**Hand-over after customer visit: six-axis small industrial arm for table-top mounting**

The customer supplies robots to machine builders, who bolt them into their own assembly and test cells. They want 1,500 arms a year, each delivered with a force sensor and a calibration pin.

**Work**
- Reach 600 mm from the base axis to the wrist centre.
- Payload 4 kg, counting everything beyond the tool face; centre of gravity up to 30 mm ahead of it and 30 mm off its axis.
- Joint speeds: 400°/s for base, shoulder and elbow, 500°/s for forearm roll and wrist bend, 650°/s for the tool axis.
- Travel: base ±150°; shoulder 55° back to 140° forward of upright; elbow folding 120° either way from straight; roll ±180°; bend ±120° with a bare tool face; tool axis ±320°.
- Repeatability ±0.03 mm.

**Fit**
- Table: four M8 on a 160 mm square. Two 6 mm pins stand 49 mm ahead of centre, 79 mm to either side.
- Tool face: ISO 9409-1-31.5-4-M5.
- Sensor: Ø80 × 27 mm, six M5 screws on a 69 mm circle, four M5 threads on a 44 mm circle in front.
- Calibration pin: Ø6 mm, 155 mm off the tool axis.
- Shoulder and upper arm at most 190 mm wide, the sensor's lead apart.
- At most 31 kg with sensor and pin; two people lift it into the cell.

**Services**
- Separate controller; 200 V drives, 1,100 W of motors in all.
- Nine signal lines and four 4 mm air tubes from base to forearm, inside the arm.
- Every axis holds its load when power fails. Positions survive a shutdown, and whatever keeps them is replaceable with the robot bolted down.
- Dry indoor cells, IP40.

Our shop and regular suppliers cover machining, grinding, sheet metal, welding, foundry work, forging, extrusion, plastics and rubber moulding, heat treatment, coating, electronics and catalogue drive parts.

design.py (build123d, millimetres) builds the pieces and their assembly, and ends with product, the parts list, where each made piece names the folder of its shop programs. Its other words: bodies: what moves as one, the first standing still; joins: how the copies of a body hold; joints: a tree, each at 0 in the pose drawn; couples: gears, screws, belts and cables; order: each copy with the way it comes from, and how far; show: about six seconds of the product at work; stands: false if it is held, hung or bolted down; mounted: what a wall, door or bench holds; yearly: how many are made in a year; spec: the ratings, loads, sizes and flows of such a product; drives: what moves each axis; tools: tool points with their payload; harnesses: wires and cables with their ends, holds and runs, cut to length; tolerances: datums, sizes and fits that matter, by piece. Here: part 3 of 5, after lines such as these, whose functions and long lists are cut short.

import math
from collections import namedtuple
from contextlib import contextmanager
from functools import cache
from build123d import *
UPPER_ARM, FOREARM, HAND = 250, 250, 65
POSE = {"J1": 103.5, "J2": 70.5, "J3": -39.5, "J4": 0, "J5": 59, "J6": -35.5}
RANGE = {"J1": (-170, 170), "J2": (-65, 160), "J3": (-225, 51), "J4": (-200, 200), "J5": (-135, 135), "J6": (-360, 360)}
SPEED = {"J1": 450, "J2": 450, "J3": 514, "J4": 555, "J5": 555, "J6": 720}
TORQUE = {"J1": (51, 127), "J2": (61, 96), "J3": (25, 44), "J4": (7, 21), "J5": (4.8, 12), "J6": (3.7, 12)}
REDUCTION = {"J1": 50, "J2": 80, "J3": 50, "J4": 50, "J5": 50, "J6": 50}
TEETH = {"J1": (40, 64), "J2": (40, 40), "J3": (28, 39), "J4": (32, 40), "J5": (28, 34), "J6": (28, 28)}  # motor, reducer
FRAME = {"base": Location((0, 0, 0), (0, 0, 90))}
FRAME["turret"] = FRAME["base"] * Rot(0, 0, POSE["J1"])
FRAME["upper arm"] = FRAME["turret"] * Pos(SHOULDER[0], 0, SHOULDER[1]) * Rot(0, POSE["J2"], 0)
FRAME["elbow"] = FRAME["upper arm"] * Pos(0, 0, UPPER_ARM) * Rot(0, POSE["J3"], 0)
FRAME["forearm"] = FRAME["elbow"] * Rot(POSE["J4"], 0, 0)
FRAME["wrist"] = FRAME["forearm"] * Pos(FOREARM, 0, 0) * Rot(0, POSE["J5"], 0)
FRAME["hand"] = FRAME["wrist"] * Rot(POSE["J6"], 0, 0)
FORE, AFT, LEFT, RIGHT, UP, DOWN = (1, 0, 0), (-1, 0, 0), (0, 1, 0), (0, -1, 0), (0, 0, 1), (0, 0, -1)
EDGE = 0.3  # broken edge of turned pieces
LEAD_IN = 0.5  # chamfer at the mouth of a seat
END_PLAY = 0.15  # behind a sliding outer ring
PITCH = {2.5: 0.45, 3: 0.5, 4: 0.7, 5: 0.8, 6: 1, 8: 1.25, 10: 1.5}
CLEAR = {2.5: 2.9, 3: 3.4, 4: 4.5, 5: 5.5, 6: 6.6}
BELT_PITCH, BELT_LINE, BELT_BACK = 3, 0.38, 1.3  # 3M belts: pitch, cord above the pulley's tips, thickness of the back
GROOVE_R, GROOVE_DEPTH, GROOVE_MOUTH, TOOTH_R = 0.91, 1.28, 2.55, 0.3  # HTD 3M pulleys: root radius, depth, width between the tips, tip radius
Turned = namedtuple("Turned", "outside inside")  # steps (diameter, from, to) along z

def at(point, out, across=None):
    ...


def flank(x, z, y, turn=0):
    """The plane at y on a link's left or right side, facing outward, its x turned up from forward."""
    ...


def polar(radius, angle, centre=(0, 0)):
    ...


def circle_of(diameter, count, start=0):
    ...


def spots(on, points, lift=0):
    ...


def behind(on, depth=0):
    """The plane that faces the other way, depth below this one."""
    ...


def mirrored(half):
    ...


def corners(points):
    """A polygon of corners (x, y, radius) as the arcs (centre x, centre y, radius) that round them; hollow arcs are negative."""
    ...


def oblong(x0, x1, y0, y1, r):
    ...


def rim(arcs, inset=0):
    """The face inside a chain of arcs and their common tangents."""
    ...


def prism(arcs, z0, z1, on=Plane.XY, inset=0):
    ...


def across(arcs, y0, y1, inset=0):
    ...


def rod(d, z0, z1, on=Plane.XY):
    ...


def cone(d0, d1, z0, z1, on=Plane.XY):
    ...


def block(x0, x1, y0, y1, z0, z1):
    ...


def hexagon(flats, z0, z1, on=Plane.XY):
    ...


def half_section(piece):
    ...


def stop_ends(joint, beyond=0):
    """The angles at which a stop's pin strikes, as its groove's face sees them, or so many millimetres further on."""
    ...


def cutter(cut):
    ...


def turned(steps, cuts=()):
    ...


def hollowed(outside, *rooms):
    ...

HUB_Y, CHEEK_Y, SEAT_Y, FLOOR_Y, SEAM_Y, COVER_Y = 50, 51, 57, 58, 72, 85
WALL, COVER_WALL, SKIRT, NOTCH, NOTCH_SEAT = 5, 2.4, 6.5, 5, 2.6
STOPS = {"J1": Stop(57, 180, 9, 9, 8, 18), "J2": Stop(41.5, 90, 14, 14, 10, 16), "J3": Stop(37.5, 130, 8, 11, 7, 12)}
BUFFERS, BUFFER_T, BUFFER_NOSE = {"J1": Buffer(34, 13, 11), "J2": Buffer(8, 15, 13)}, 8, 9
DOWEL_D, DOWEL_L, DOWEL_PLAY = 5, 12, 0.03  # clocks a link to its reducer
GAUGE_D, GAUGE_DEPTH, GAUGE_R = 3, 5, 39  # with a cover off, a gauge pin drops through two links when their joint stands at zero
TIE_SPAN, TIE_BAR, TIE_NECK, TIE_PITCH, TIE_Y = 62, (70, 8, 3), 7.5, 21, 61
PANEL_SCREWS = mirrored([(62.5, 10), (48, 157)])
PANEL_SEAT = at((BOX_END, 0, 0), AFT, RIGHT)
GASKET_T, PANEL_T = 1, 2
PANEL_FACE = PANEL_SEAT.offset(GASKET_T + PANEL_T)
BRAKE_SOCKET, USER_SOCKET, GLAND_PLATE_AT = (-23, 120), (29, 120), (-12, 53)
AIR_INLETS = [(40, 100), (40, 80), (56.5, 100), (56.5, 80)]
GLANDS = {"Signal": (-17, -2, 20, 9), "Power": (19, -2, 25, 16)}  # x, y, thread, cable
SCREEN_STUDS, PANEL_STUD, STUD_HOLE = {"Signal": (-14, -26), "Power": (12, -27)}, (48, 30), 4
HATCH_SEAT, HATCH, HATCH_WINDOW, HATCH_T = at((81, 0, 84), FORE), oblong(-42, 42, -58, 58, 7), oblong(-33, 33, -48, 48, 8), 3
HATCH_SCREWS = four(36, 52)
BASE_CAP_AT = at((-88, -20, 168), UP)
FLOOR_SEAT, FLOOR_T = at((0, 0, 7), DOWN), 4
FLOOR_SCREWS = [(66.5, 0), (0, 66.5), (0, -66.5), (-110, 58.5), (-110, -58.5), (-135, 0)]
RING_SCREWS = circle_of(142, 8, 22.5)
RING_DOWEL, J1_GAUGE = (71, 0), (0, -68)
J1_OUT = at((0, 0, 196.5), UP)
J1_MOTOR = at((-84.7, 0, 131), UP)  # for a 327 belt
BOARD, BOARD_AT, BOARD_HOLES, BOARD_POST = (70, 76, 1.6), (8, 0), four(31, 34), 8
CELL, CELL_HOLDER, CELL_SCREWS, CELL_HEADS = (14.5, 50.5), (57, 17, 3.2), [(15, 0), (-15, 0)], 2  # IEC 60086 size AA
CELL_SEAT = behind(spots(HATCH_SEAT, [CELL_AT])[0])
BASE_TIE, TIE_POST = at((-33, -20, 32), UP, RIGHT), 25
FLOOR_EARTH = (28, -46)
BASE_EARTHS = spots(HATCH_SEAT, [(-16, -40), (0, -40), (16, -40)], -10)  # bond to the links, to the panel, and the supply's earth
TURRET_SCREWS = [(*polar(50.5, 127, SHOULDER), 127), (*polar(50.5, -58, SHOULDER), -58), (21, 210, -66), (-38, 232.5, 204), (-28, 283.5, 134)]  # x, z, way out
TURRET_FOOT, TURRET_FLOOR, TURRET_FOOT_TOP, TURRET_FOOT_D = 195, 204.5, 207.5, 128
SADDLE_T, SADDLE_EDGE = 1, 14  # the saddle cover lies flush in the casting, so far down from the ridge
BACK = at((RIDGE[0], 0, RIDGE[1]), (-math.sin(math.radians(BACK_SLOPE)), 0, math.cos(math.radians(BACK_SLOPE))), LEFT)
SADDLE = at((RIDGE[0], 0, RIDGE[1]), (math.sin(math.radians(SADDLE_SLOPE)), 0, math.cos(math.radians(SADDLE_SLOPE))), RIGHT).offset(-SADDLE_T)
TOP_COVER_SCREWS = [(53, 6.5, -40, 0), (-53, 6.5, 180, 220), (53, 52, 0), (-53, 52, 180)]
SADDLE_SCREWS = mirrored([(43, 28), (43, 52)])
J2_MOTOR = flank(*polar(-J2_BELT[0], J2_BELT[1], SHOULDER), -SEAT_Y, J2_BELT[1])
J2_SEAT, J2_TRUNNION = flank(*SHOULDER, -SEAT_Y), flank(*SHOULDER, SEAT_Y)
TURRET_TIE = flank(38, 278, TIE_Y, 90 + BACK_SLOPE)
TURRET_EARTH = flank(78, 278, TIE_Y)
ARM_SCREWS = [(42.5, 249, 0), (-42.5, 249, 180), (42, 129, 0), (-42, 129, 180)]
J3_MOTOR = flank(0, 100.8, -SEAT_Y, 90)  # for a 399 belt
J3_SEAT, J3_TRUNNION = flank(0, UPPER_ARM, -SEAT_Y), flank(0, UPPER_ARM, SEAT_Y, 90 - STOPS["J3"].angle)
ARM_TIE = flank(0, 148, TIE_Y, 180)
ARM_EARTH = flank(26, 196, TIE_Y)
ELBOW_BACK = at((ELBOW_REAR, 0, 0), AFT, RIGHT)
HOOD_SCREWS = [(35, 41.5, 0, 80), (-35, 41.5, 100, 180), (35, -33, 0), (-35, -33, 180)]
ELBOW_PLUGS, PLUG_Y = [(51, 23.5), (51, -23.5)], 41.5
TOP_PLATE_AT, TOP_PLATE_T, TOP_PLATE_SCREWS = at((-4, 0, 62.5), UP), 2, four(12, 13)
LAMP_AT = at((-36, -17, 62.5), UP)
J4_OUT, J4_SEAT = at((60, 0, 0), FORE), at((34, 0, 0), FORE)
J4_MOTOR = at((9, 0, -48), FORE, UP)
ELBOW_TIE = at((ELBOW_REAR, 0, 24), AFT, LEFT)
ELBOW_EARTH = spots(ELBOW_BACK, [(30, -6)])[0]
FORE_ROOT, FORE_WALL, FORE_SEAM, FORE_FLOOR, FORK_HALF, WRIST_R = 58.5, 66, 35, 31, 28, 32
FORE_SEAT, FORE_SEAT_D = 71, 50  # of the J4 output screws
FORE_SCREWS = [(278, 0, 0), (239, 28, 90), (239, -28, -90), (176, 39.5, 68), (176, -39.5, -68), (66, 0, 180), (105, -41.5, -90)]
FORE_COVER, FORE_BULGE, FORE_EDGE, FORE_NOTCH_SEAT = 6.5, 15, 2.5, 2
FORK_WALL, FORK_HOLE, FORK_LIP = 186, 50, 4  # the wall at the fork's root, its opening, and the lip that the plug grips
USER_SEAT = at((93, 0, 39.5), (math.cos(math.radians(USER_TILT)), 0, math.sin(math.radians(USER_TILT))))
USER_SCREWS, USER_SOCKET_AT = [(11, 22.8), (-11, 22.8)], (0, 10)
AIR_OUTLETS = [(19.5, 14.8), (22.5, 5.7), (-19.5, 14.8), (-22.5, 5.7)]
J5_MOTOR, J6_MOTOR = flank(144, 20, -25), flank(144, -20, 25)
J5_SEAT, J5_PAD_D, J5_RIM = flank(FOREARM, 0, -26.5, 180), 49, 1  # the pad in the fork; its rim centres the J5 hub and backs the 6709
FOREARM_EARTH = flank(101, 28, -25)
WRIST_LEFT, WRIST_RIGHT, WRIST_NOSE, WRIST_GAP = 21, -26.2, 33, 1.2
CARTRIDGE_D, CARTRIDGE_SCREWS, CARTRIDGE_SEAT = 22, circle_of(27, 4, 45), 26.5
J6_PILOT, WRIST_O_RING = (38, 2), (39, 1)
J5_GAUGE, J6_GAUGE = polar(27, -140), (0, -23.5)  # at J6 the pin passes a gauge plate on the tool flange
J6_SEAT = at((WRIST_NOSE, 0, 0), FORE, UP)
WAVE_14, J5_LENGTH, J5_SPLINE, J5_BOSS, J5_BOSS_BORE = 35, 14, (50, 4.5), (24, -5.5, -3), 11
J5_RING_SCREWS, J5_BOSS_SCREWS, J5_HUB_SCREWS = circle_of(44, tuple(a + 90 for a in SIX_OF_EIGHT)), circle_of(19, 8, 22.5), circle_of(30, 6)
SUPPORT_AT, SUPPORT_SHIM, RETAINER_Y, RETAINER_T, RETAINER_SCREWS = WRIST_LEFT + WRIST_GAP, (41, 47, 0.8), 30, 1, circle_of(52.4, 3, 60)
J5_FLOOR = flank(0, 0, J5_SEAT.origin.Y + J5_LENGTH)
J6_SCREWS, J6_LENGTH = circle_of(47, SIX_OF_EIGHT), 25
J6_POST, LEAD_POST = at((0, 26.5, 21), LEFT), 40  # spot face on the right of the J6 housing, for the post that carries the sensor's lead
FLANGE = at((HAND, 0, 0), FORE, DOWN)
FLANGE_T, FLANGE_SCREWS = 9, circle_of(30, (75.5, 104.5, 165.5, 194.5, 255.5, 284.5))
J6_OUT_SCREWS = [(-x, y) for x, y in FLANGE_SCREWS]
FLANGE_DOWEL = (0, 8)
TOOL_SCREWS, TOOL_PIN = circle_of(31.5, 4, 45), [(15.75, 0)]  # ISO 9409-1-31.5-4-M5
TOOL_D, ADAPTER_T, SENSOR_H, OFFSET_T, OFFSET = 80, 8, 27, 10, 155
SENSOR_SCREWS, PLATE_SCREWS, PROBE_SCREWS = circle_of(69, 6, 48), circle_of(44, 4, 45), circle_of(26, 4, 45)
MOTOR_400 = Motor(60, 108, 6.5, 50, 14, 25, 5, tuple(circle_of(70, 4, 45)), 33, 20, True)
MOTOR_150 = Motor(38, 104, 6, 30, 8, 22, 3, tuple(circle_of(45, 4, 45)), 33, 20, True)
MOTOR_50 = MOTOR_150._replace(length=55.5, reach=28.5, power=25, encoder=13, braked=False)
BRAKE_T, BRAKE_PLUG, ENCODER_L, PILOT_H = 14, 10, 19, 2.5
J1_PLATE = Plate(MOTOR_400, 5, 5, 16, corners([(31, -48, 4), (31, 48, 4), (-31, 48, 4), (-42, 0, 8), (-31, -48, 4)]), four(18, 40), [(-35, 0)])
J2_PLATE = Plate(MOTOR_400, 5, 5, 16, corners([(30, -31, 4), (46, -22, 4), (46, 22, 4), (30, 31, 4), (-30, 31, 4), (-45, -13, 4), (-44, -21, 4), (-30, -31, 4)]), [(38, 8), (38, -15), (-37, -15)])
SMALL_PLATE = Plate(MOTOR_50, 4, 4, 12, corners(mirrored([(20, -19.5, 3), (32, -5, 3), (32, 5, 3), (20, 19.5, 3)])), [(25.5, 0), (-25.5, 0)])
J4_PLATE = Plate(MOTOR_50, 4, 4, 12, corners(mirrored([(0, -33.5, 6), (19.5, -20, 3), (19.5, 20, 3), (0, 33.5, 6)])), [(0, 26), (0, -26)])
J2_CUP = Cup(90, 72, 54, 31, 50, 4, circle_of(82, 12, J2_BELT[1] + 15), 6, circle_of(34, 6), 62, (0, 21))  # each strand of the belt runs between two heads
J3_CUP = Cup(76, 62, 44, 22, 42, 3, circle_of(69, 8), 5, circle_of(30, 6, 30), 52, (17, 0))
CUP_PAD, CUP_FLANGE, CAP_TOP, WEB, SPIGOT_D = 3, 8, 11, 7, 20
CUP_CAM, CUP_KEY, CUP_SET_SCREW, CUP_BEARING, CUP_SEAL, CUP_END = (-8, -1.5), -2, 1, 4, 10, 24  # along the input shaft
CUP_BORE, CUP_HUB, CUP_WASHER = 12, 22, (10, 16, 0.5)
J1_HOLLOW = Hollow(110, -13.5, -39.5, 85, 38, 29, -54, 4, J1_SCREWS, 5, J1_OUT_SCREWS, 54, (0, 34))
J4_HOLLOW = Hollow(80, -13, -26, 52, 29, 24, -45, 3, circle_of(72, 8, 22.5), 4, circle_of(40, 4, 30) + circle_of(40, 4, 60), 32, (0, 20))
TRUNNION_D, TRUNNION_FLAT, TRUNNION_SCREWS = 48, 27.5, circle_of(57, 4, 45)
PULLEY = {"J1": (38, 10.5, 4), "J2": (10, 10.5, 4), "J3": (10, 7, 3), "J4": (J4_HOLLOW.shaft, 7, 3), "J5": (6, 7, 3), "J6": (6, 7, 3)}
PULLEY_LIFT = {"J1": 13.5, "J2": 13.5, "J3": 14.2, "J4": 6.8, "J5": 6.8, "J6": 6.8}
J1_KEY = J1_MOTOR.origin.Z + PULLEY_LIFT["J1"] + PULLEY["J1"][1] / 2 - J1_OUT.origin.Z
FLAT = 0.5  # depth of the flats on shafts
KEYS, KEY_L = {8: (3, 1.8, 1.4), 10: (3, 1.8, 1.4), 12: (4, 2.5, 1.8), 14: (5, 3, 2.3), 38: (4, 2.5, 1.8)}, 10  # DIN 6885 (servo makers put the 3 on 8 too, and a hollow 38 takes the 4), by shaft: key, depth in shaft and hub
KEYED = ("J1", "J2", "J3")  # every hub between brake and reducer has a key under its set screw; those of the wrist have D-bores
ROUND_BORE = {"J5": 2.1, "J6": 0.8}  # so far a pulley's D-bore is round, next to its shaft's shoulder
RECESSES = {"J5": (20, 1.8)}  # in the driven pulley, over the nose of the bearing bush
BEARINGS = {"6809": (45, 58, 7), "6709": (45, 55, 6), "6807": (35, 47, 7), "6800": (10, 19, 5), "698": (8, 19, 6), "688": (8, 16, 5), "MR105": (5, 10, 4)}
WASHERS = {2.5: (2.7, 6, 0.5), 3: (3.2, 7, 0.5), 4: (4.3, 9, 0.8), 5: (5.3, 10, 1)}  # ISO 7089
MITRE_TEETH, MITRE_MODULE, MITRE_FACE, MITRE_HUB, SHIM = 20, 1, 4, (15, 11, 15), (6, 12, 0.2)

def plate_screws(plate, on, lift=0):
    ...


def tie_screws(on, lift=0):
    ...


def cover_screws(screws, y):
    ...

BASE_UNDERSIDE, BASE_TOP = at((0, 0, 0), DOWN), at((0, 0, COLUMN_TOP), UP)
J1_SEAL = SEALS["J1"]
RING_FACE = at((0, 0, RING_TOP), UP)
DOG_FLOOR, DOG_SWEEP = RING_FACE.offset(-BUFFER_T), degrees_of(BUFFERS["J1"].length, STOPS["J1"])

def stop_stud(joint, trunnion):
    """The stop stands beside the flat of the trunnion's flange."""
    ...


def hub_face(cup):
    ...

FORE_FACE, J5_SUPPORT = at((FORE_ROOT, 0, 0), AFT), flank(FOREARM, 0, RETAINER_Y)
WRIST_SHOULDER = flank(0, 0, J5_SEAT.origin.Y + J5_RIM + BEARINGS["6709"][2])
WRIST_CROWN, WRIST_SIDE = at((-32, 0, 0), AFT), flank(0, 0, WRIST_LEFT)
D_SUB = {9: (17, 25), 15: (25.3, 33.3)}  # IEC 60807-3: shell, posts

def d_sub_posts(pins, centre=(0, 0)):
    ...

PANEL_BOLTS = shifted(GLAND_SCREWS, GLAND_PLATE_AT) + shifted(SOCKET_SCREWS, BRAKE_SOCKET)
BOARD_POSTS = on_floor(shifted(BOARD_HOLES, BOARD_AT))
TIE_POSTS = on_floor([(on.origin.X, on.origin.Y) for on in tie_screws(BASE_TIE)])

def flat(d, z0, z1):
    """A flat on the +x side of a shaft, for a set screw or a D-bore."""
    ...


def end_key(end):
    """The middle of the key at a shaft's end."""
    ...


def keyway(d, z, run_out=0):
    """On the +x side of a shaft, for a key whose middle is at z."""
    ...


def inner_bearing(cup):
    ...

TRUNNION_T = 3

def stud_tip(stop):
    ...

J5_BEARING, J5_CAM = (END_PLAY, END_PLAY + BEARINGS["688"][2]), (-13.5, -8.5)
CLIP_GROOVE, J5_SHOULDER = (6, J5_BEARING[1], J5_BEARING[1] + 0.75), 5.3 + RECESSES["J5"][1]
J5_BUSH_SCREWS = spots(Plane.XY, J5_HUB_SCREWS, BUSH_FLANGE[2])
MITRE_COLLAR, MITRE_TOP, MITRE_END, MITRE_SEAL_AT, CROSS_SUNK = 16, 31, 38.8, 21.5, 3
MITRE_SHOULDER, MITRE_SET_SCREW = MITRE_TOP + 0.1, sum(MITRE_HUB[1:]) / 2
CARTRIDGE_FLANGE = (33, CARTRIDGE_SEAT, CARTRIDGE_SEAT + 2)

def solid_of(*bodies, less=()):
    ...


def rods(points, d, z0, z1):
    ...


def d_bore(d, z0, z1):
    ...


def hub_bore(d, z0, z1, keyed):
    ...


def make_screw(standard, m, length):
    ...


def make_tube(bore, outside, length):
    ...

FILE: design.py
def tip_radius(teeth):
    return teeth * BELT_PITCH / (2 * math.pi) - BELT_LINE


def pulley_teeth(teeth):
    """Round grooves whose flanks open outward into rounded tips."""
    r = tip_radius(teeth)
    half = math.degrees(math.asin(GROOVE_MOUTH / 2 / (r - TOOTH_R)))
    groove = ((r - TOOTH_R, -half, TOOTH_R), (r - GROOVE_DEPTH + GROOVE_R, 0, -GROOVE_R), (r - TOOTH_R, half, TOOTH_R))
    return [(*polar(radius, 360 * k / teeth + angle), arc) for k in range(teeth) for radius, angle, arc in groove]


def set_screw_hole(m, z):
    return rod(m, 0, 40, at((0, 0, z), FORE))


def set_screw_thread(m, z, bore, outside):
    return [{"male": False, "d": m, "pitch": PITCH[m], "from": [outside / 2, 0, z], "to": [bore / 2, 0, z]}]


def pulley(teeth, bore, width, m, keyed, rims=(), recess=None):
    rooms = [*hub_bore(bore, -1, width + 1, keyed), set_screw_hole(m, set_screw_place(width, recess)), *([rod(recess[0], 0, recess[1])] if recess else [])]
    return solid_of(prism(pulley_teeth(teeth), 0, width), *rims, less=rooms)


def set_screw_place(width, recess):
    return (width + (recess[1] if recess else 0)) / 2


def make_motor_pulley(joint, motor):
    teeth, (_, width, m) = TEETH[joint][0], PULLEY[joint]
    flange = 2 * (tip_radius(teeth) + BELT_BACK)
    return pulley(teeth, motor.shaft, width, m, motor.braked, [rod(flange, -0.7, 0), rod(flange, width, width + 0.7)])


def make_driven_pulley(joint):
    hub = [rod(10, -0.7, 0)] if joint == "J6" else []  # keeps the cross shaft in its bearings
    wheel = pulley(TEETH[joint][1], *PULLEY[joint], joint in KEYED, hub, RECESSES.get(joint))
    return hollowed(wheel, rod(PULLEY[joint][0], -1, ROUND_BORE[joint])) if joint in ROUND_BORE else wheel


def mitre_point(height, turn, along):
    """A point of the mitre gear: height over the pitch cone at the heel, turn about the axis, and along, 1 at the heel and 0 at the apex."""
    r, lean = MITRE_TEETH * MITRE_MODULE / 2, height / math.sqrt(2)
    return Vector(*polar(r + lean, turn), r - lean) * along


MITRE_TOE = 1 - MITRE_FACE / (MITRE_TEETH * MITRE_MODULE / math.sqrt(2))
MITRE_TIP, MITRE_ROOT, MITRE_BACKLASH = MITRE_MODULE, -1.25 * MITRE_MODULE, 0.04  # backlash of the pair


def half_gap(teeth, module, r):
    """Half the angle of an involute tooth gap at the radius r, in radians."""
    pressure = math.radians(20)
    roll = math.acos(min(1, teeth * module / 2 * math.cos(pressure) / r))
    return math.pi / 2 / teeth - math.tan(pressure) + pressure + math.tan(roll) - roll


def mitre_gap(along):
    """The gap between two teeth, on the back cone's involute."""
    teeth = MITRE_TEETH * math.sqrt(2)
    r = teeth * MITRE_MODULE / 2
    side = [(h, math.degrees(half_gap(teeth, MITRE_MODULE, r + h) + MITRE_BACKLASH / 4 / r) * math.sqrt(2)) for h in (MITRE_TIP + 0.2, 0.6, 0, -0.45, -0.85, MITRE_ROOT)]
    left, right = ([mitre_point(h, way * a, along) for h, a in side] for way in (1, -1))
    return Wire([Edge.make_spline(left), Edge.make_line(left[-1], right[-1]), Edge.make_spline(right[::-1]), Edge.make_line(right[0], left[0])])


def make_mitre_gear():
    hub, back, end = MITRE_HUB
    head = [(p.X, p.Z) for p in (mitre_point(MITRE_TIP, 0, MITRE_TOE), mitre_point(MITRE_TIP, 0, 1))]
    outline = [(SHIM[0] / 2, head[0][1]), *head, (MITRE_TEETH * MITRE_MODULE - back, back), (hub / 2, back), (hub / 2, end), (SHIM[0] / 2, end)]
    gap = Solid.make_loft([mitre_gap(along) for along in (0.55, 1.01)], ruled=True)
    with BuildPart() as gear:
        revolve(Face(Wire.make_polygon([(r, 0, z) for r, z in outline])), Axis.Z)
        with PolarLocations(0, MITRE_TEETH):
            add(gap, mode=Mode.SUBTRACT)
        add(block(SHIM[0] / 2 - FLAT, SHIM[0] / 2 + 1, -2, 2, head[0][1], end - EDGE))  # flat of the D-bore
        add(set_screw_hole(2.5, MITRE_SET_SCREW), mode=Mode.SUBTRACT)
    return gear.part


def make_belt(joint):  # without its teeth
    wheels = [(x, 0, tip_radius(teeth)) for x, teeth in zip((0, CENTRES[joint]), TEETH[joint])]
    with BuildPart() as belt:
        extrude(rim(wheels, -BELT_BACK) - rim(wheels), belt_width(joint), dir=UP)
    return belt.part


def belt_width(joint):
    return 9 if PULLEY[joint][1] > 9 else 6


def make_o_ring(bore, cord=1.5):
    return solid_of(Solid.make_torus((bore + cord) / 2, cord / 2))


def o_ring_groove(bore, z0, z1, width=2):
    return rod(bore + 2 * width - 0.3, z0, z1) - rod(bore - 0.3, z0, z1)


O_RING_DEPTH, WRIST_GROOVE = 1.2, (0.8, 1.35)


def make_cup_housing(cup):
    return solid_of(rod(cup.flange, CUP_PAD, CUP_FLANGE), rod(cup.body - 0.03, 3 - cup.depth, CUP_PAD),
                    less=[rod(cup.output + 0.1, -cup.depth, -9), rod(cup.wave + 2, -10, 9), rods(cup.screws, CLEAR[cup.m], 0, 9), o_ring_groove(cup.o_ring, CUP_FLANGE - O_RING_DEPTH, 9)])


def make_cup_output(cup):
    """The inner ring of the crossed roller bearing, with the flexspline's cup; its spigot shuts the grease in."""
    floor = inner_bearing(cup) - END_PLAY
    return solid_of(rod(cup.output - 0.03, -cup.depth, -9.1), rod(cup.wave + 1.6, -9.1, CUP_CAM[1]), turned(Turned([(SPIGOT_D - 0.02, -cup.depth - 5, 1 - cup.depth)], [])),
                    less=[rod(cup.wave + 0.2, CUP_CAM[0] - 0.5, 0), rod(BEARINGS["6800"][1], floor, 0), rod(16, floor - 1, 0), rods(cup.out_screws, cup.out_m, -cup.depth, 11 - cup.depth),
                          rods([cup.dowel], DOWEL_D, -cup.depth, DOWEL_L / 2 - cup.depth)])


def make_cup_generator(cup):
    return solid_of(rod(cup.wave, *CUP_CAM), rod(CUP_HUB, CUP_CAM[1], CUP_BEARING - CUP_WASHER[2]), less=[*hub_bore(CUP_BORE, -10, 10, True), set_screw_hole(3, CUP_SET_SCREW)])


def make_wrist_generator(d, cam, hub):
    """Its D-bore takes the torque, and the shaft's end screw draws it tight."""
    return solid_of(rod(d, *cam), rod(*hub, cam[0]), less=[d_bore(6, hub[1], cam[1]), rod(6, hub[1], cam[0]), rod(6, cam[1] - 0.5, cam[1]), rod(d - 12, sum(cam) / 2, cam[1]) - rod(12, *cam)])


def make_hollow_housing(unit):
    return solid_of(rod(unit.housing - 0.03, unit.bottom, unit.top),
                    less=[rod(unit.output + 0.1, unit.bottom + 4, 0), rod(unit.shaft + 0.1, unit.bottom, 0), rods(unit.screws, CLEAR[unit.m], unit.bottom, 0)])


def make_hollow_output(unit):
    return solid_of(rod(unit.output - 0.03, unit.bottom + 4.1, 0),
                    less=[rod(unit.collar, -2, 0), rod(unit.bore, unit.bottom, 0), rod(unit.shaft + 0.1, unit.bottom, -4), rod(unit.output - 10, unit.bottom, -13),
                          rods(unit.out_screws, unit.out_m, -12, 0), rods([unit.dowel], DOWEL_D + DOWEL_PLAY, -DOWEL_L / 2 - 1, 0)])


def make_hollow_input(unit):
    seat = keyway(unit.shaft, J1_KEY) if unit.shaft in KEYS else flat(unit.shaft - 0.02, unit.end, unit.end + 12.5)
    return solid_of(rod(unit.shaft - 0.02, unit.end, -4.1), rod(unit.output - 10.2, unit.bottom + 4.2, -13.1), less=[rod(unit.bore, unit.end, 0), cutter(seat)])


def make_j5_flexspline():
    diaphragm = J5_BOSS[1]
    return solid_of(rod(J5_BOSS[0] - 0.02, *J5_BOSS[1:]), rod(WAVE_14 + 1.2, J5_CAM[0], diaphragm + 0.5),
                    less=[rod(WAVE_14 + 0.2, -J5_LENGTH, diaphragm), rod(J5_BOSS_BORE, -J5_LENGTH, 0), rods(J5_BOSS_SCREWS, CLEAR[2.5], diaphragm, 0)])


def make_j5_circular_spline():
    d, width = J5_SPLINE
    return solid_of(rod(d - 0.03, -J5_LENGTH, width - J5_LENGTH), less=[rod(WAVE_14 + 1.3, -J5_LENGTH, 0), rods(J5_RING_SCREWS, CLEAR[3], -J5_LENGTH, 0)])


J6_OUT, J6_CAM = HAND - FLANGE_T - WRIST_NOSE, (0, 6)


def make_j6_housing():
    with BuildPart() as case:
        add(rod(54, 0, J6_LENGTH))
        chamfer(case.edges().filter_by(GeomType.CIRCLE), LEAD_IN)
    return solid_of(case.part, rod(J6_PILOT[0] - 0.03, -J6_PILOT[1], 0),
                    less=[rod(WAVE_14 + 0.4, -J6_PILOT[1], 9), rod(WAVE_14 + 1.4, 0.9, 9), rod(38.1, 8, J6_LENGTH), rod(41, J6_OUT - 0.5, J6_LENGTH), rods(J6_SCREWS, CLEAR[2.5], 0, J6_LENGTH),
                          rods(J6_SCREWS, 5, 20.5, J6_LENGTH), rods([J6_GAUGE], GAUGE_D, J6_LENGTH - GAUGE_DEPTH, J6_LENGTH), o_ring_groove(WRIST_O_RING[0], -1, *WRIST_GROOVE),
                          rod(6.5, 0, 1, J6_POST), rod(3, -5, 0, J6_POST)])


def make_j6_output():
    return solid_of(rod(38, 8.1, J6_OUT), rod(WAVE_14 + 1.2, 1, 8.1),
                    less=[rod(WAVE_14 + 0.2, 0, 7.5), rod(10, 0, 11), rod(12, J6_OUT - 3, J6_OUT), rods(J6_OUT_SCREWS, 3, J6_OUT - 7, J6_OUT), rods([(0, -FLANGE_DOWEL[1])], 3, J6_OUT - 5, J6_OUT)])


def make_lip_seal(bore, outside, width):
    lip = 0.3 * (outside - bore)
    return solid_of(make_tube(bore, outside, width), less=[make_tube(bore + lip, outside - lip, 0.7 * width)])


def make_e_clip():
    return solid_of(rod(12, 0, 0.7), less=[rod(CLIP_GROOVE[0], 0, 1), block(0, 8, -2.6, 2.6, 0, 1)])


LOCK_WASHER_T, RING_T = 0.5, 0.8  # under an earth screw: toothed washer, ring terminal


def make_earth_lock_washer():
    return solid_of(rod(8, 0, LOCK_WASHER_T), less=[rod(4.3, 0, 1), rods(circle_of(8, 8), 1.6, 0, 1)])


def make_grease_plug():
    return solid_of(rod(17, 0, 3), rod(10, -8, 0), less=[hexagon(4, 0, 3)])


def make_fork_plug():
    return solid_of(rod(FORK_HOLE + 3, 0, 1.2), rod(FORK_HOLE - 0.1, -4.3, 0), cone(FORK_HOLE - 1, FORK_HOLE + 1.5, -6.5, -4.3),
                    less=[rod(FORK_HOLE - 2.4, -7, 0), [block(side * 6, side * 30, -30, 30, -7, -1) for side in (1, -1)]])


def make_earth_stud():
    return solid_of(rod(4, 0, 9.5), cone(4, 3.1, 9.5, 10))


def make_m4_nut():
    return solid_of(hexagon(7, 0, 3.2), less=[rod(4, 0, 4)])


def make_backup_cell():
    d, length = CELL
    return solid_of(rod(d, -length / 2, length / 2, at((0, 0, CELL_HOLDER[2] + d / 2), FORE)))


def make_cell_holder():
    (d, inside), (length, width, floor) = CELL, CELL_HOLDER
    ends = [block(side * inside / 2, side * length / 2, -width / 2, width / 2, 0, 14) for side in (1, -1)]
    heads = [cone(3, 6.72, -1.86, 0, on) + rod(6.72, 0, 2, on) for on in spots(Plane.XY, CELL_SCREWS, CELL_HEADS)]
    return solid_of(block(-length / 2, length / 2, -width / 2, width / 2, 0, floor), ends, block(-6, 6, -width / 2, width / 2, 0, floor + d / 2 + 2.8),
                    less=[make_backup_cell(), block(-7, 7, -d / 2, d / 2, floor, floor + d / 2), rods(CELL_SCREWS, CLEAR[3], 0, floor), heads])


@cache
def make_post(length):
    return solid_of(hexagon(5.5, 0, length), rod(3, -4, 0), less=[rod(3, length - 6, length)])


@cache
def make_d_sub(pins):
    """On z = 0, the back of its panel."""
    shell, posts = D_SUB[pins]
    d_shape = corners(mirrored([(shell / 2 - 1.4, -4.2, 2), (shell / 2, 4.2, 2)]))
    return solid_of(prism(oblong(-posts / 2 - 3, posts / 2 + 3, -6.2, 6.2, 1), -1, 0), prism(d_shape, -6, 7), rods(d_sub_posts(pins), 5, -4, -1),
                    less=[rods(d_sub_posts(pins), 3, -4, 0), prism(d_shape, 5, 7, inset=0.6)])


JACK_H = 5


def make_jack_post():
    return solid_of(hexagon(4.75, 0, JACK_H), rod(3, -6, 0), less=[rod(3, 1, JACK_H)])


def make_shorting_plug():
    outline = corners(mirrored([(21, 0.5, 1), (21, 18, 1), (13, 18, 1), (13, 38, 2)]))
    hood_screws = [at((x, 5, 23), LEFT) for x in (8, -8)]
    dimples = [rod(6.4, 0, 3, on) - on.location * make_screw("ISO7045", 3, 6) for on in hood_screws]
    return solid_of(across(outline, -7.5, 7.5), less=[block(-19.7, 19.7, -5, 5, 0, JACK_H), block(-13, 13, -4.5, 4.5, 0, 7.2), rods(d_sub_posts(15), 3.2, 0, 19), rod(10, 33, 39), dimples])


def make_thumb_screw():
    return solid_of(rod(3, -16, 0), rod(4, 0, 36), less=[block(-0.4, 0.4, -3, 3, 34.5, 36)])


def make_gland(name):
    _, _, thread, cable = GLANDS[name]
    flats = thread + 7
    return solid_of(rod(thread, -9, 0), hexagon(flats, 0, 5), rod(thread + 2, 5, 9), hexagon(flats, 9, 22), cone(flats, flats - 8, 22, 28), less=[rod(cable, -9, 28)])


def make_gland_nut(name):
    thread = GLANDS[name][2]
    return solid_of(hexagon(thread + 4, 0, 5), less=[rod(thread, 0, 5)])


def make_air_fitting(flats, length):
    return solid_of(rod(5, -6, 0), hexagon(flats, 0, 4), rod(flats * 0.85, 4, length - 3), rod(6, length - 3, length - 1.5), rod(flats * 0.4 + 4.5, length - 1.5, length),
                    less=[hexagon(2.5, -6, length), rod(4, length - 12, length)])


COUPLER_L, NIPPLE_NUT, NIPPLE_L = 16, 5, 10


def make_release_collar():
    return solid_of(rod(9.3, 20.5, 22), rod(6, 16, 20.5), rod(7.5, 15, 16), less=[rod(4, 15, 22)])


def make_air_inlet():
    return solid_of(make_air_fitting(12, 22), less=[make_release_collar()])


def make_air_plug():
    return solid_of(rod(4, 11, 24), cone(7, 6, 24, 38))


def make_tube_coupler():
    return solid_of(hexagon(8, 0, 6), rod(8, 6, COUPLER_L), less=[rod(5, 0, 5), rod(2.5, 0, COUPLER_L), rod(4, 8, COUPLER_L)])


def make_hose_nipple():
    """The hose is pushed over its barb, up to the nut."""
    return solid_of(hexagon(7, 0, NIPPLE_NUT), rod(2.7, NIPPLE_NUT, NIPPLE_L - 3), cone(3.4, 2.4, NIPPLE_L - 3, NIPPLE_L), less=[rod(5, 0, 4.1), rod(1.8, 0, NIPPLE_L)])


LAMP_L = 14


def make_lamp_holder():
    return solid_of(rod(11.5, 0, 5), rod(8, -7, 0), rod(6.4, -LAMP_L, -7), less=[make_lamp_lens()])


def make_lamp_lens():
    with BuildPart() as lens:
        add(rod(10.5, 5, 12))
        fillet(lens.edges().sort_by(Axis.Z)[-1], 4.8)
        add([rod(6, 2.5, 5), rod(9, 1, 2.5)])
    return lens.part


def on_sensor(angle):
    return at((*polar(TOOL_D / 2, angle), 8), (*polar(1, angle), 0), UP)


SENSOR_LIGHTS, SENSOR_LEAD = [on_sensor(angle) for angle in (78, 90, 102)], on_sensor(305)


def make_sensor_light():
    return solid_of(rod(2.5, -1, 0.2))


def make_force_sensor():
    with BuildPart() as case:
        revolve(half_section(Turned([(15.97, -2, 0), (TOOL_D, 0, 17), (TOOL_D - 3, 17, 18), (TOOL_D, 18, SENSOR_H)], [])), Axis.Z)
    lights = [rod(2.5, -1, 1, on) for on in SENSOR_LIGHTS]
    return solid_of(case.part, less=[rods(SENSOR_SCREWS, CLEAR[5], 0, SENSOR_H), rods(SENSOR_SCREWS, 9, 9, SENSOR_H), rods(PLATE_SCREWS, 5, SENSOR_H - 8, SENSOR_H), lights])


SENSOR_CABLE, CLIP_REACH, SADDLE_AT = 5, 11, 8
ARM_MOUNT, MOUNT_TURNS = flank(-24, 100, -COVER_Y, 200), {"wrist": -5, "elbow": 96}


def make_cable_clip():
    eye = at((-CLIP_REACH, 0, SENSOR_CABLE / 2 + 1.5), LEFT)
    return solid_of(block(-CLIP_REACH, 5, -5, 5, 0, 2), rod(SENSOR_CABLE + 2.9, -5, 5, eye), less=[rod(SENSOR_CABLE, -5, 5, eye), rod(CLEAR[4], 0, 2)])


def make_tie_mount():
    return solid_of(block(-3.5, 3.5, -4, 4, 0, 2), block(-3.5, 3.5, 4, 12, 0, 4), less=[block(-4, 4, SADDLE_AT - 2, SADDLE_AT + 2, 1, 2.6), rod(CLEAR[3], 0, 2)])


def make_stick_on_mount():
    return solid_of(prism(oblong(-9.5, 9.5, -9.5, 9.5, 2), 0, 1), block(-3.5, 3.5, -4, 4, 0, 4), less=[block(-4, 4, -2, 2, 1, 2.6)])


# ------------------------------------------------------------------ assembly, from the base out
PLACES, SCREWS, CENTRES, JOINS, JOINTS, COUPLES, DRIVES, ORDER = {}, {}, {}, [], [], [], [], []
BODIES = {link: [] for link in FRAME}
BENCH = [ORDER]
SCREW_KINDS = {"cap": "ISO4762", "pan": "ISO7045", "button": "ISO7380", "countersunk": "ISO10642", "set": "ISO4026"}


def point(link, p):
    return list((FRAME[link] * Pos(Vector(p))).position)


def direction(link, v):
    return list(Vector(point(link, v)) - FRAME[link].position)


def place(piece, link, on, body=None):
    PLACES.setdefault(piece, []).append(FRAME[link] * on.location)
    name = f"{piece}-{len(PLACES[piece])}"
    BODIES.setdefault(body or link, []).append(name)
    return name


def step(names, link, way, travel):
    BENCH[-1].append({"put": names, "from": direction(link, way), "travel": travel} if BENCH[-1] else {"put": names})
    return names


def put(piece, link, planes, way=None, travel=150, body=None):
    """Puts copies of one piece on planes of a link, coming down on them unless another way is given."""
    planes = planes if isinstance(planes, list) else [planes]
    return step([place(piece, link, on, body) for on in planes], link, way or planes[0].z_dir, travel)[0]


def put_unit(parts, link, on, way=None):
    return step([place(piece, link, on, body) for piece, body in parts], link, way or on.z_dir, 150)


def screw(kind, m, length, link, planes, body=None):
    """Socket screws are bought with a locking patch. The pan heads are not: it would crack the ABS covers."""
    piece = f"M{m}x{length} {kind} screw" + ", thread lock" * (kind != "pan")
    SCREWS[piece] = (SCREW_KINDS[kind], m, length)
    return put(piece, link, planes, body=body)


def bearing(size, link, on, inner, outer, way=None):
    return put_unit([(f"{size} inner ring", inner), (f"{size} outer ring", outer)], link, on, way)


def by_way_of(link, *moves):
    """The last piece comes in round a corner."""
    ORDER[-1] = {"put": ORDER[-1]["put"], "path": [direction(link, move) for move in moves]}


def press(a, b):
    JOINS.append([a, b, "press"])


@contextmanager
def aside(name, link, way, travel=200):
    BENCH.append([])
    yield
    steps = BENCH.pop()
    BENCH[-1].append({"group": name, "steps": steps})
    step(["@" + name], link, way, travel)


def hinge(name, link, body, on):
    JOINTS.append({"name": name, "type": "hinge", "on": link, "moves": body, "at": point(link, on.origin), "axis": direction(link, on.z_dir)})
    if name in RANGE:
        JOINTS[-1]["range"] = [end - POSE[name] for end in RANGE[name]]


def turn(on, angle):
    return Plane(origin=on.origin, x_dir=on.x_dir.rotate(Axis((0, 0, 0), on.z_dir), angle), z_dir=on.z_dir)


def within(seat, on):
    """A plane of a piece that stands on seat, as its link sees it."""
    return Plane(seat.location * on.location)


def reducer(joint, link, moves, on, axis, names=("reducer housing", "reducer output"), first=(0, 1, 2)):
    """The three parts of a strain wave gear; its output stands turned with the next link. Those that do not go in first follow on their hub or shaft."""
    output_on = turn(on, POSE[joint] * on.z_dir.dot(Vector(axis)))
    parts = [place(f"{joint} {names[0]}", link, on), place(f"{joint} {names[1]}", link, output_on, moves), place(f"{joint} wave generator", link, on, f"{joint} input")]
    hinge(joint, link, moves, at(on.origin, axis))
    hinge(f"{joint} input", link, f"{joint} input", at(on.origin, axis))
    ratio = REDUCTION[joint] + 1 if names[1] == "circular spline" else -REDUCTION[joint]  # a circular spline turns with its wave generator, a flexspline against it
    COUPLES.append({"follows": f"{joint} input", "drive": joint, "ratio": ratio, "between": parts[:0:-1], "unit": True})
    step([parts[k] for k in first], link, on.z_dir, 150)


def dowel(host, link, face, where):
    press(put("Dowel", link, spots(face, [where], -DOWEL_L / 2)), host)


def on_hollow_reducer(casting, link, unit, output):
    """The unit comes closed, so its dowel is pressed into the link on the bench, and slips into the output."""
    with aside(link, link, output.z_dir, 150):
        dowel(put(casting, link, Plane.XY), link, behind(spots(output, [unit.dowel])[0]), (0, 0))


def set_screw(m, length, link, on, bore, body, keyed=False):
    """Its tip bears on the key, or else on the shaft's flat."""
    tip = bore / 2 + (KEYS[bore][0] - KEYS[bore][1] if keyed else -FLAT)
    screw("set", m, length, link, within(on, at((tip + length, 0, 0), FORE)), body)


def key(d, z, link, on, body):
    seat = keyway(d, z)
    put(f"{KEYS[d][0]} mm key", link, within(on, seat.on.offset(-seat.depth)), travel=20, body=body)


def washered(m, length, link, planes, body=None):
    put(f"M{m} washer", link, planes, body=body)
    screw("cap", m, length, link, [on.offset(WASHERS[m][2]) for on in planes], body)


def fix_pulley(piece, link, on, bore, width, m, body, keyed, way=None, recess=None):
    name = put(piece, link, on, way, body=body)
    set_screw(m, m if bore == J4_HOLLOW.shaft else m + 1, link, on.offset(set_screw_place(width, recess)), bore, body, keyed)  # stays below the grooves
    return name


def driven_pulley(joint, link, on, body=None, way=None):
    return fix_pulley(f"{joint} pulley", link, on, *PULLEY[joint], body or f"{joint} input", joint in KEYED, way, RECESSES.get(joint))


def motor_pulley_name(joint):
    return f"{TEETH[joint][0]}-tooth {'keyed ' * (joint == 'J3')}motor pulley"


MOTOR_NAMES = {400: MOTOR_400, 150: MOTOR_150, 50: MOTOR_50}
MOTORS, BRAKES = {}, {}


def belt_drive(joint, link, watts, plate_name, plate, on, sockets, toward, from_behind=False, driven=None):
    """A motor on its slotted plate, with pulley and belt; sockets is the way that they face."""
    motor, body, (_, width, m) = MOTOR_NAMES[watts], f"{joint} motor", PULLEY[joint]
    case = Plane(origin=on.origin, x_dir=on.z_dir.cross(Vector(sockets)), z_dir=on.z_dir)
    back = 0 if motor.braked else BRAKE_T
    with aside(body, link, -on.z_dir if from_behind else on.z_dir):
        by = step([place(f"{watts} W motor", link, case.offset(-back)), place(f"{watts} W rotor", link, on.offset(-back), body)], link, on.z_dir, 0)
        if motor.braked:
            key(motor.shaft, end_key(motor.reach), link, on, body)
        else:
            BRAKES[joint] = step([place("Brake case", link, case), place("Brake disc", link, on, body)], link, on.z_dir, 50)[0]
        put(plate_name, link, on)
        screw("cap", motor.m, math.ceil(motor.flange + plate.t) if motor.braked else 25, link, [behind(s) for s in spots(on, motor.screws, -motor.flange - back)])
        wheel = fix_pulley(motor_pulley_name(joint), link, on.offset(PULLEY_LIFT[joint]), motor.shaft, width, m, body, motor.braked)
    heads = [behind(s) for s in plate_screws(plate, on)] if from_behind else plate_screws(plate, on, plate.t)
    washered(plate.m, plate.length, link, heads)
    run = Vector(toward) - on.origin
    run -= on.z_dir * run.dot(on.z_dir)
    CENTRES[joint] = run.length
    belt = place(f"{joint} belt", link, Plane(origin=on.origin, x_dir=run, z_dir=on.z_dir).offset(PULLEY_LIFT[joint] + (width - belt_width(joint)) / 2))
    BENCH[-1].append({"put": [belt], "in_place": "wound"})  # endless: slipped over the motor's pulley and the flangeless driven one, then tensioned in the slots
    hinge(body, link, body, on)
    COUPLES.append({"follows": body, "drive": driven or f"{joint} input", "between": [wheel, f"{joint} pulley-1"], "belt": belt})
    DRIVES.append({"joint": joint, "by": by, "rated": TORQUE[joint][0], "peak": TORQUE[joint][1], "speed": SPEED[joint], "brake": True})
    MOTORS[joint] = (by[0], link, case.offset(-back), motor)


def tie_bar(link, on):
    name = put("Tie bar", link, on)
    screw("cap", 3, 8, link, tie_screws(on, TIE_BAR[2]))
    return name


def buffers(joint, link, floor, angles, host):
    """A pair, one of them turned over; a dab of glue under each head keeps it in place."""
    for on in (behind(turn(floor, angles[0]), -BUFFER_T), turn(floor, angles[1])):
        JOINS.append([put(f"{joint} buffer", link, on, floor.z_dir), host, "glue"])


def fork_joint(joint, link, moves, fork, casting, cup, seat, trunnion, way):
    """A hub between two cheeks, located by its reducer at the right and floating on a trunnion at the left."""
    shaft = f"{joint} input"
    with aside(moves, link, way):
        hub = put(casting, moves, Plane.XY)
        press(bearing("6809", moves, flank(0, 0, HUB_Y - BEARINGS["6809"][2]), link, moves)[1], hub)
        if joint in BUFFERS:
            buffers(joint, moves, flank(0, 0, HUB_Y - STOPS[joint].reach - 1), stop_ends(joint), hub)
    with aside(f"{joint} reducer", link, RIGHT):
        reducer(joint, link, moves, seat, LEFT, first=(0, 1))
        dowel(f"{joint} reducer output-1", moves, behind(spots(hub_face(cup), [cup.dowel])[0]), (0, 0))
    screw("cap", cup.out_m, 16, moves, [behind(s) for s in spots(hub_face(cup), cup.out_screws, -WEB)])
    pivot = put("Trunnion", link, trunnion)
    screw("cap", 4, 8, link, spots(trunnion, TRUNNION_SCREWS, TRUNNION_T))
    JOINS.append([put("Trunnion liner", link, trunnion), pivot, "snap"])
    if joint in BUFFERS:
        pin = put(f"{joint} stop stud", link, stop_stud(joint, trunnion))
    else:
        with aside(f"{joint} stop", link, LEFT):
            pin = put("Stop stud", link, stop_stud(joint, trunnion))
            press(put("Stop sleeve", link, stop_stud(joint, trunnion).offset(stud_tip(STOPS[joint])), RIGHT), pin)
    press(pin, fork)
    with aside(f"{joint} shaft", link, RIGHT):
        spindle = put(f"{joint} input shaft", link, seat, body=shaft)
        key(CUP_BORE, CUP_KEY, link, seat, shaft)
        step([f"{joint} wave generator-1"], link, RIGHT, 50)
        set_screw(3, 3, link, seat.offset(CUP_SET_SCREW), CUP_BORE, shaft, True)
        put("Thrust washer", link, seat.offset(CUP_BEARING - CUP_WASHER[2]), body=shaft)
        for z, side in ((inner_bearing(cup), LEFT), (CUP_BEARING, RIGHT)):
            press(bearing("6800", link, seat.offset(z), shaft, moves if side == LEFT else link, side)[0], spindle)
    put(f"{joint} O-ring", link, seat.offset(CUP_FLANGE - O_RING_DEPTH / 2))
    with aside(f"{joint} cap", link, RIGHT):
        cap = put(f"{joint} input cap", link, seat)
        press(put("Input lip seal", link, seat.offset(CUP_SEAL)), cap)
    screw("cap", cup.m, 16, link, spots(seat, cup.screws, CAP_TOP))
    key(PULLEY[joint][0], end_key(CUP_END), link, seat, shaft)
    driven_pulley(joint, link, seat.offset(PULLEY_LIFT[joint]))


def mitre_cartridge(piece, outer, on, body, phase=0, seal=None):
    """A gear on its shaft, in two bearings; phase turns it into mesh."""
    cartridge, turned_on = put(piece, "wrist", on), turn(on, phase)
    if seal:
        press(put(seal, "wrist", on.offset(MITRE_SEAL_AT)), cartridge)
    with aside(f"{body} gear", "wrist", -on.z_dir):
        shaft = put("Mitre shaft", "wrist", turned_on, body=body)
        press(bearing("688", "wrist", on.offset(MITRE_COLLAR), body, "wrist")[0], shaft)
        put("Shim", "wrist", on.offset(MITRE_HUB[2]), -on.z_dir, body=body)
        put("Mitre gear", "wrist", turned_on, -on.z_dir, body=body)
        set_screw(2.5, 4, "wrist", turned_on.offset(MITRE_SET_SCREW), SHIM[0], body)
    press(bearing(outer, "wrist", on.offset(MITRE_TOP - BEARINGS[outer][2]), body, "wrist")[0], shaft)
    return cartridge


def earth_screw(link, on):
    put("Earth lock washer", link, on)
    return screw("pan", 4, 6, link, on.offset(LOCK_WASHER_T + RING_T)), link, on


def earth_stud(plate, face):
    back = behind(face)
    press(put("Earth stud", "base", back, face.z_dir), plate)
    put("Earth lock washer", "base", back.offset(PANEL_T))
    return put("M4 nut", "base", back.offset(PANEL_T + LOCK_WASHER_T + RING_T)), "base", back.offset(PANEL_T)


def d_sub(pins, link, face):
    socket = put(f"D-sub {pins} socket", link, face.offset(-PANEL_T), -face.z_dir)
    put("Jack post", link, spots(face, d_sub_posts(pins)))
    return socket


# J1
put("Base", "base", Plane.XY)
dowel("Base-1", "base", BASE_TOP, RING_DOWEL)

with aside("J1 reducer", "base", UP):
    reducer("J1", "base", "turret", J1_OUT, UP)
    put("J1 ring", "base", Plane.XY)
    screw("cap", 4, 35, "base", [behind(s) for s in spots(J1_OUT, J1_HOLLOW.screws, J1_HOLLOW.bottom)])
    press(put("J1 lip seal", "base", RING_FACE.offset(-J1_SEAL[2])), "J1 ring-1")  # seals and dowels are drawn without their oversize
    buffers("J1", "base", DOG_FLOOR, [STOPS["J1"].angle] * 2, "J1 ring-1")
    put("Stop dog", "base", spots(DOG_FLOOR, [polar(*STOPS["J1"][:2])]))
    key(J1_HOLLOW.shaft, J1_KEY, "base", J1_OUT, "J1 input")
    driven_pulley("J1", "base", at((0, 0, J1_MOTOR.origin.Z + PULLEY_LIFT["J1"]), UP), way=DOWN)
screw("cap", 6, 20, "base", spots(RING_FACE, RING_SCREWS, -6.5))
belt_drive("J1", "base", 400, "J1 motor plate", J1_PLATE, J1_MOTOR, RIGHT, (0, 0, 0), from_behind=True)
put("J1 cable liner", "turret", J1_OUT)
on_hollow_reducer("Turret", "turret", J1_HOLLOW, J1_OUT)
washered(5, 20, "turret", spots(at((0, 0, TURRET_FLOOR), UP), J1_HOLLOW.out_screws))
put("Saddle cover", "turret", SADDLE)
screw("button", 3, 6, "turret", spots(SADDLE, SADDLE_SCREWS, SADDLE_T))

# J2 and J3
fork_joint("J2", "turret", "upper arm", "Turret-1", "Upper arm", J2_CUP, J2_SEAT, J2_TRUNNION, FORE)
belt_drive("J2", "turret", 400, "J2 motor plate", J2_PLATE, J2_MOTOR, J2_MOTOR.y_dir, J2_SEAT.origin)
fork_joint("J3", "upper arm", "elbow", "Upper arm-1", "Elbow housing", J3_CUP, J3_SEAT, J3_TRUNNION, UP)
belt_drive("J3", "upper arm", 150, "Small motor plate", SMALL_PLATE, J3_MOTOR, DOWN, J3_SEAT.origin)

# J4
with aside("J4 reducer", "elbow", FORE):
    reducer("J4", "elbow", "forearm", J4_OUT, FORE)
    driven_pulley("J4", "elbow", at((J4_MOTOR.origin.X + PULLEY_LIFT["J4"], 0, 0), FORE), way=AFT)
screw("cap", 3, 20, "elbow", spots(J4_OUT, J4_HOLLOW.screws, J4_HOLLOW.top))
screw("cap", 8, 8, "elbow", [flank(x, z, PLUG_Y) for x, z in ELBOW_PLUGS])
belt_drive("J4", "elbow", 50, "J4 motor plate", J4_PLATE, J4_MOTOR, UP, (0, 0, 0), from_behind=True)
put("J4 cable liner", "forearm", J4_OUT)
on_hollow_reducer("Forearm", "forearm", J4_HOLLOW, J4_OUT)
washered(4, 20, "forearm", spots(at((FORE_SEAT, 0, 0), FORE), J4_HOLLOW.out_screws))
JOINS.append([put("Fork plug", "forearm", at((FORK_WALL, 0, 0), FORE)), "Forearm-1", "snap"])
by_way_of("forearm", (10, 0, 0), (0, 0, 120))

# J5 and J6
J5_GEARS = ("flexspline", "circular spline")
J6_PINION = at((0, 0, 0), FORE, UP)
J6_CROSS = at((0, 0, 0), LEFT)
CROSS_PHASE = 360 / MITRE_TEETH * ((180 - POSE["J5"]) * MITRE_TEETH // 360 + 0.5)  # in mesh, with the pulley's set screw toward the open side of the forearm
with aside("wrist", "forearm", FORE):
    put("Wrist body", "wrist", Plane.XY)
    reducer("J5", "forearm", "wrist", J5_SEAT, LEFT, J5_GEARS, first=(1,))
    screw("button", 3, 10, "wrist", spots(J5_FLOOR, J5_RING_SCREWS, J5_SPLINE[1]))
    press(bearing("6709", "wrist", WRIST_SHOULDER, "forearm", "wrist")[1], "Wrist body-1")
    with aside("J5 hub", "forearm", RIGHT):
        put("J5 hub", "forearm", J5_SEAT)
        press(put("Input lip seal", "forearm", J5_SEAT.offset(J5_BOSS[2])), "J5 hub-1")
        step(["J5 flexspline-1"], "forearm", LEFT, 50)
        screw("cap", 2.5, 5, "forearm", [behind(s) for s in spots(J5_SEAT, J5_BOSS_SCREWS, J5_BOSS[1])])
        step(["J5 wave generator-1"], "forearm", LEFT, 50)
    with aside("J6 pinion", "wrist", FORE):
        mitre_cartridge("Pinion cartridge", "688", J6_PINION, "J6 input")
    screw("cap", 2.5, 8, "wrist", spots(J6_PINION, CARTRIDGE_SCREWS, CARTRIDGE_FLANGE[2]))
    step(["J6 wave generator-1"], "wrist", FORE, 50)
    washered(3, 6, "wrist", [J6_SEAT.offset(J6_CAM[1])], "J6 input")
    put("Wrist O-ring", "wrist", J6_SEAT.offset(WRIST_GROOVE[0] / 2))
    with aside("J6 reducer", "wrist", FORE, 150):
        reducer("J6", "wrist", "hand", J6_SEAT, FORE, first=(0, 1))
        press(put("Flange dowel", "hand", spots(FLANGE, [FLANGE_DOWEL], -FLANGE_T - 5)), "J6 reducer output-1")
    screw("cap", 2.5, 25, "wrist", spots(J6_SEAT, J6_SCREWS, 20.5))
    with aside("flange", "hand", FORE, 150):
        put("Tool flange", "hand", FLANGE)
        press(put("Tool pin", "hand", spots(FLANGE, TOOL_PIN, -6)), "Tool flange-1")
    screw("cap", 3, 10, "hand", spots(FLANGE, FLANGE_SCREWS, -4))
    put("Grease plug", "wrist", WRIST_CROWN.offset(-3.5))
by_way_of("forearm", (0, J5_RIM + 0.1, 0), (200, 0, 0))
with aside("J5 shaft", "forearm", RIGHT):
    put("J5 input shaft", "forearm", J5_SEAT, body="J5 input")
    press(bearing("688", "forearm", J5_SEAT.offset(J5_BEARING[0]), "J5 input", "forearm")[0], "J5 input shaft-1")
    put("E-clip", "forearm", J5_SEAT.offset(CLIP_GROOVE[1]), FORE, body="J5 input")
    put("J5 bearing bush", "forearm", J5_SEAT)
screw("countersunk", 3, 8, "forearm", [within(J5_SEAT, on) for on in J5_BUSH_SCREWS])
driven_pulley("J5", "forearm", flank(FOREARM, 0, J5_MOTOR.origin.Y - PULLEY_LIFT["J5"], 180))
bearing("MR105", "forearm", behind(J5_SEAT, J5_LENGTH), "J5 input", "wrist")  # it and the end screw go in through the cross cartridge's bore
washered(2.5, 6, "forearm", [behind(J5_SEAT, J5_LENGTH + BEARINGS["MR105"][2])], "J5 input")
with aside("J6 cross shaft", "wrist", LEFT):
    cross = mitre_cartridge("Cross cartridge", "698", J6_CROSS, "J6 cross shaft", CROSS_PHASE, "Mitre lip seal")
    press(bearing("6807", "wrist", J6_CROSS.offset(SUPPORT_AT), "wrist", "forearm")[0], cross)
screw("cap", 2.5, 12, "wrist", spots(J6_CROSS, CARTRIDGE_SCREWS, MITRE_TOP - CROSS_SUNK))
put("Bearing shim", "forearm", J5_SUPPORT.offset(-SUPPORT_SHIM[2]))
put("Bearing retainer", "forearm", J5_SUPPORT)
screw("button", 2.5, 5, "forearm", spots(J5_SUPPORT, RETAINER_SCREWS, RETAINER_T))
driven_pulley("J6", "wrist", turn(J6_CROSS, CROSS_PHASE).offset(J6_MOTOR.origin.Y + PULLEY_LIFT["J6"]), "J6 cross shaft")
hinge("J6 cross shaft", "wrist", "J6 cross shaft", J6_CROSS.offset(22))
COUPLES.append({"follows": "J6 cross shaft", "drive": "J6 input", "ratio": -1, "between": ["Mitre gear-2", "Mitre gear-1"]})
belt_drive("J5", "forearm", 50, "Small motor plate", SMALL_PLATE, J5_MOTOR, AFT, (FOREARM, 0, 0))
belt_drive("J6", "forearm", 50, "Small motor plate", SMALL_PLATE, J6_MOTOR, AFT, (FOREARM, 0, 0), driven="J6 cross shaft")
DRIVES[-1]["with"] = "J5"  # bending J5 turns the J6 motor by as much, which the couples leave out

# What the harness is tied and plugged to
BARS = {link: tie_bar(link, on) for link, on in (("turret", TURRET_TIE), ("upper arm", ARM_TIE), ("elbow", ELBOW_TIE))}
put_unit([("Lamp holder", None), ("Lamp lens", None)], "elbow", LAMP_AT)
BOARD_SEAT = at((*BOARD_AT, FLOOR_SEAT.origin.Z + BOARD_POST), UP)
EARTH_SEATS = {"base": ("base", BASE_EARTHS[0]), "turret": ("turret", TURRET_EARTH), "arm": ("upper arm", ARM_EARTH), "elbow": ("elbow", ELBOW_EARTH), "forearm": ("forearm", FOREARM_EARTH)}
EARTHS = {name: earth_screw(link, on) for name, (link, on) in EARTH_SEATS.items()}
with aside("floor", "base", DOWN):
    put("Floor plate", "base", FLOOR_SEAT)
    put("Board post", "base", [behind(s) for s in spots(FLOOR_SEAT, BOARD_POSTS)])
    put("Tie post", "base", [behind(s) for s in spots(FLOOR_SEAT, TIE_POSTS)])
    put("Battery board", "base", BOARD_SEAT)
    screw("cap", 3, 6, "base", spots(BOARD_SEAT, BOARD_HOLES, BOARD[2]))
    BARS["base"] = tie_bar("base", BASE_TIE)
    EARTHS["floor"] = earth_screw("base", at((*FLOOR_EARTH, FLOOR_SEAT.origin.Z), UP))
screw("button", 4, 10, "base", spots(FLOOR_SEAT, FLOOR_SCREWS, FLOOR_T))

USER_FACE = USER_SEAT.offset(PANEL_T)
NIPPLES = [turn(behind(on), 30) for on in spots(USER_SEAT, AIR_OUTLETS)]
with aside("user plate", "forearm", USER_SEAT.z_dir):
    put("User plate", "forearm", USER_SEAT)
    d_sub(9, "forearm", spots(USER_FACE, [USER_SOCKET_AT])[0])
    put("Air outlet", "forearm", spots(USER_FACE, AIR_OUTLETS))
    put("Hose nipple", "forearm", NIPPLES)
screw("pan", 3, 6, "forearm", spots(USER_FACE, USER_SCREWS))

GLAND_SEAT, SOCKET_SEAT = spots(PANEL_FACE, [GLAND_PLATE_AT, BRAKE_SOCKET])
put("Panel gasket", "base", PANEL_SEAT)
with aside("panel", "base", AFT):
    put("Connector panel", "base", PANEL_SEAT.offset(GASKET_T))
    d_sub(9, "base", spots(PANEL_FACE, [USER_SOCKET])[0])
    for on in spots(PANEL_FACE, AIR_INLETS[:2]):
        put_unit([("Air inlet", None), ("Release collar", None)], "base", on)
    put("Spare air inlet", "base", spots(PANEL_FACE, AIR_INLETS[2:]))
    put("Tube coupler", "base", [behind(s, PANEL_T) for s in spots(PANEL_FACE, AIR_INLETS)])
    put("Socket plate", "base", SOCKET_SEAT)
    put("Gland plate", "base", GLAND_SEAT)
    screw("cap", 4, 8, "base", spots(PANEL_FACE, PANEL_BOLTS, PANEL_T))
    put("M4 nut", "base", [behind(s, PANEL_T) for s in spots(PANEL_FACE, PANEL_BOLTS)])
    d_sub(15, "base", SOCKET_SEAT.offset(PANEL_T))
    for name, gland in GLANDS.items():
        put(f"{name} gland", "base", spots(GLAND_SEAT, [gland[:2]], PANEL_T))
        put(f"{name} gland nut", "base", behind(spots(GLAND_SEAT, [gland[:2]])[0]))
        EARTHS[name] = earth_stud("Gland plate-1", spots(GLAND_SEAT, [SCREEN_STUDS[name]], PANEL_T)[0])
    EARTHS["panel"] = earth_stud("Connector panel-1", spots(PANEL_FACE, [PANEL_STUD])[0])
screw("cap", 4, 10, "base", spots(PANEL_FACE, PANEL_SCREWS))
for k, on in enumerate(spots(PANEL_FACE, AIR_INLETS[2:]), 1):
    press(put("Air plug", "base", on), f"Spare air inlet-{k}")  # held by the fitting's collet
put("Shorting plug", "base", SOCKET_SEAT.offset(PANEL_T))
put("Thumb screw", "base", spots(SOCKET_SEAT, d_sub_posts(15), PANEL_T + 18))

# The panel's leads are plugged and earthed through the hatch, whose cover carries the cell.
EARTHS["panel bond"], EARTHS["supply"] = (earth_screw("base", on) for on in BASE_EARTHS[1:])
with aside("hatch", "base", FORE):
    put("Hatch cover", "base", HATCH_SEAT)
    put("Cell holder", "base", CELL_SEAT)
    screw("countersunk", 3, 5, "base", spots(CELL_SEAT, CELL_SCREWS, CELL_HEADS))
    JOINS.append([put("Backup cell", "base", CELL_SEAT), "Cell holder-1", "snap"])
screw("pan", 4, 10, "base", spots(HATCH_SEAT, HATCH_SCREWS, HATCH_T))

# Covers
for hand, side in (("Left", 1), ("Right", -1)):
    put(f"{hand} turret cover", "turret", flank(0, 0, side * SEAM_Y))
    screw("pan", 4, 10, "turret", cover_screws(TURRET_SCREWS, side * (SEAM_Y + NOTCH_SEAT)))
    put("Arm cover", "upper arm", flank(0, 0, side * SEAM_Y, 90 + 90 * side))
    screw("pan", 4, 10, "upper arm", cover_screws(ARM_SCREWS, side * (SEAM_Y + NOTCH_SEAT)))
    put(f"{hand} forearm cover", "forearm", flank(0, 0, side * FORE_SEAM))
    screw("pan", 3, 6, "forearm", cover_screws(FORE_SCREWS, side * (FORE_SEAM + FORE_NOTCH_SEAT)))
put("Elbow hood", "elbow", ELBOW_BACK)
by_way_of("elbow", (-19, 0, 0), (-20, 0, 200))
screw("pan", 4, 10, "elbow", spots(ELBOW_BACK, [s[:2] for s in HOOD_SCREWS], NOTCH_SEAT))
put("Top plate", "elbow", TOP_PLATE_AT)
screw("countersunk", 3, 6, "elbow", spots(TOP_PLATE_AT, TOP_PLATE_SCREWS, TOP_PLATE_T))
put("Turret top cover", "turret", BACK)
screw("pan", 3, 8, "turret", spots(BACK, [s[:2] for s in TOP_COVER_SCREWS], NOTCH_SEAT))
press(put("Base cap", "base", BASE_CAP_AT), "Base-1")

# Tool
SENSOR_SEAT, OFFSET_SEAT = FLANGE.offset(ADAPTER_T), FLANGE.offset(ADAPTER_T + SENSOR_H)
PROBE_AT = spots(OFFSET_SEAT, [(OFFSET, 0)], OFFSET_T)[0]
put("Sensor adapter", "hand", FLANGE)
screw("cap", 5, 10, "hand", spots(SENSOR_SEAT, TOOL_SCREWS, -5.3))
step([place("Force sensor", "hand", SENSOR_SEAT), *[place("Sensor light", "hand", within(SENSOR_SEAT, on)) for on in SENSOR_LIGHTS[::2]]], "hand", FORE, 150)
screw("cap", 5, 16, "hand", spots(SENSOR_SEAT, SENSOR_SCREWS, 9))
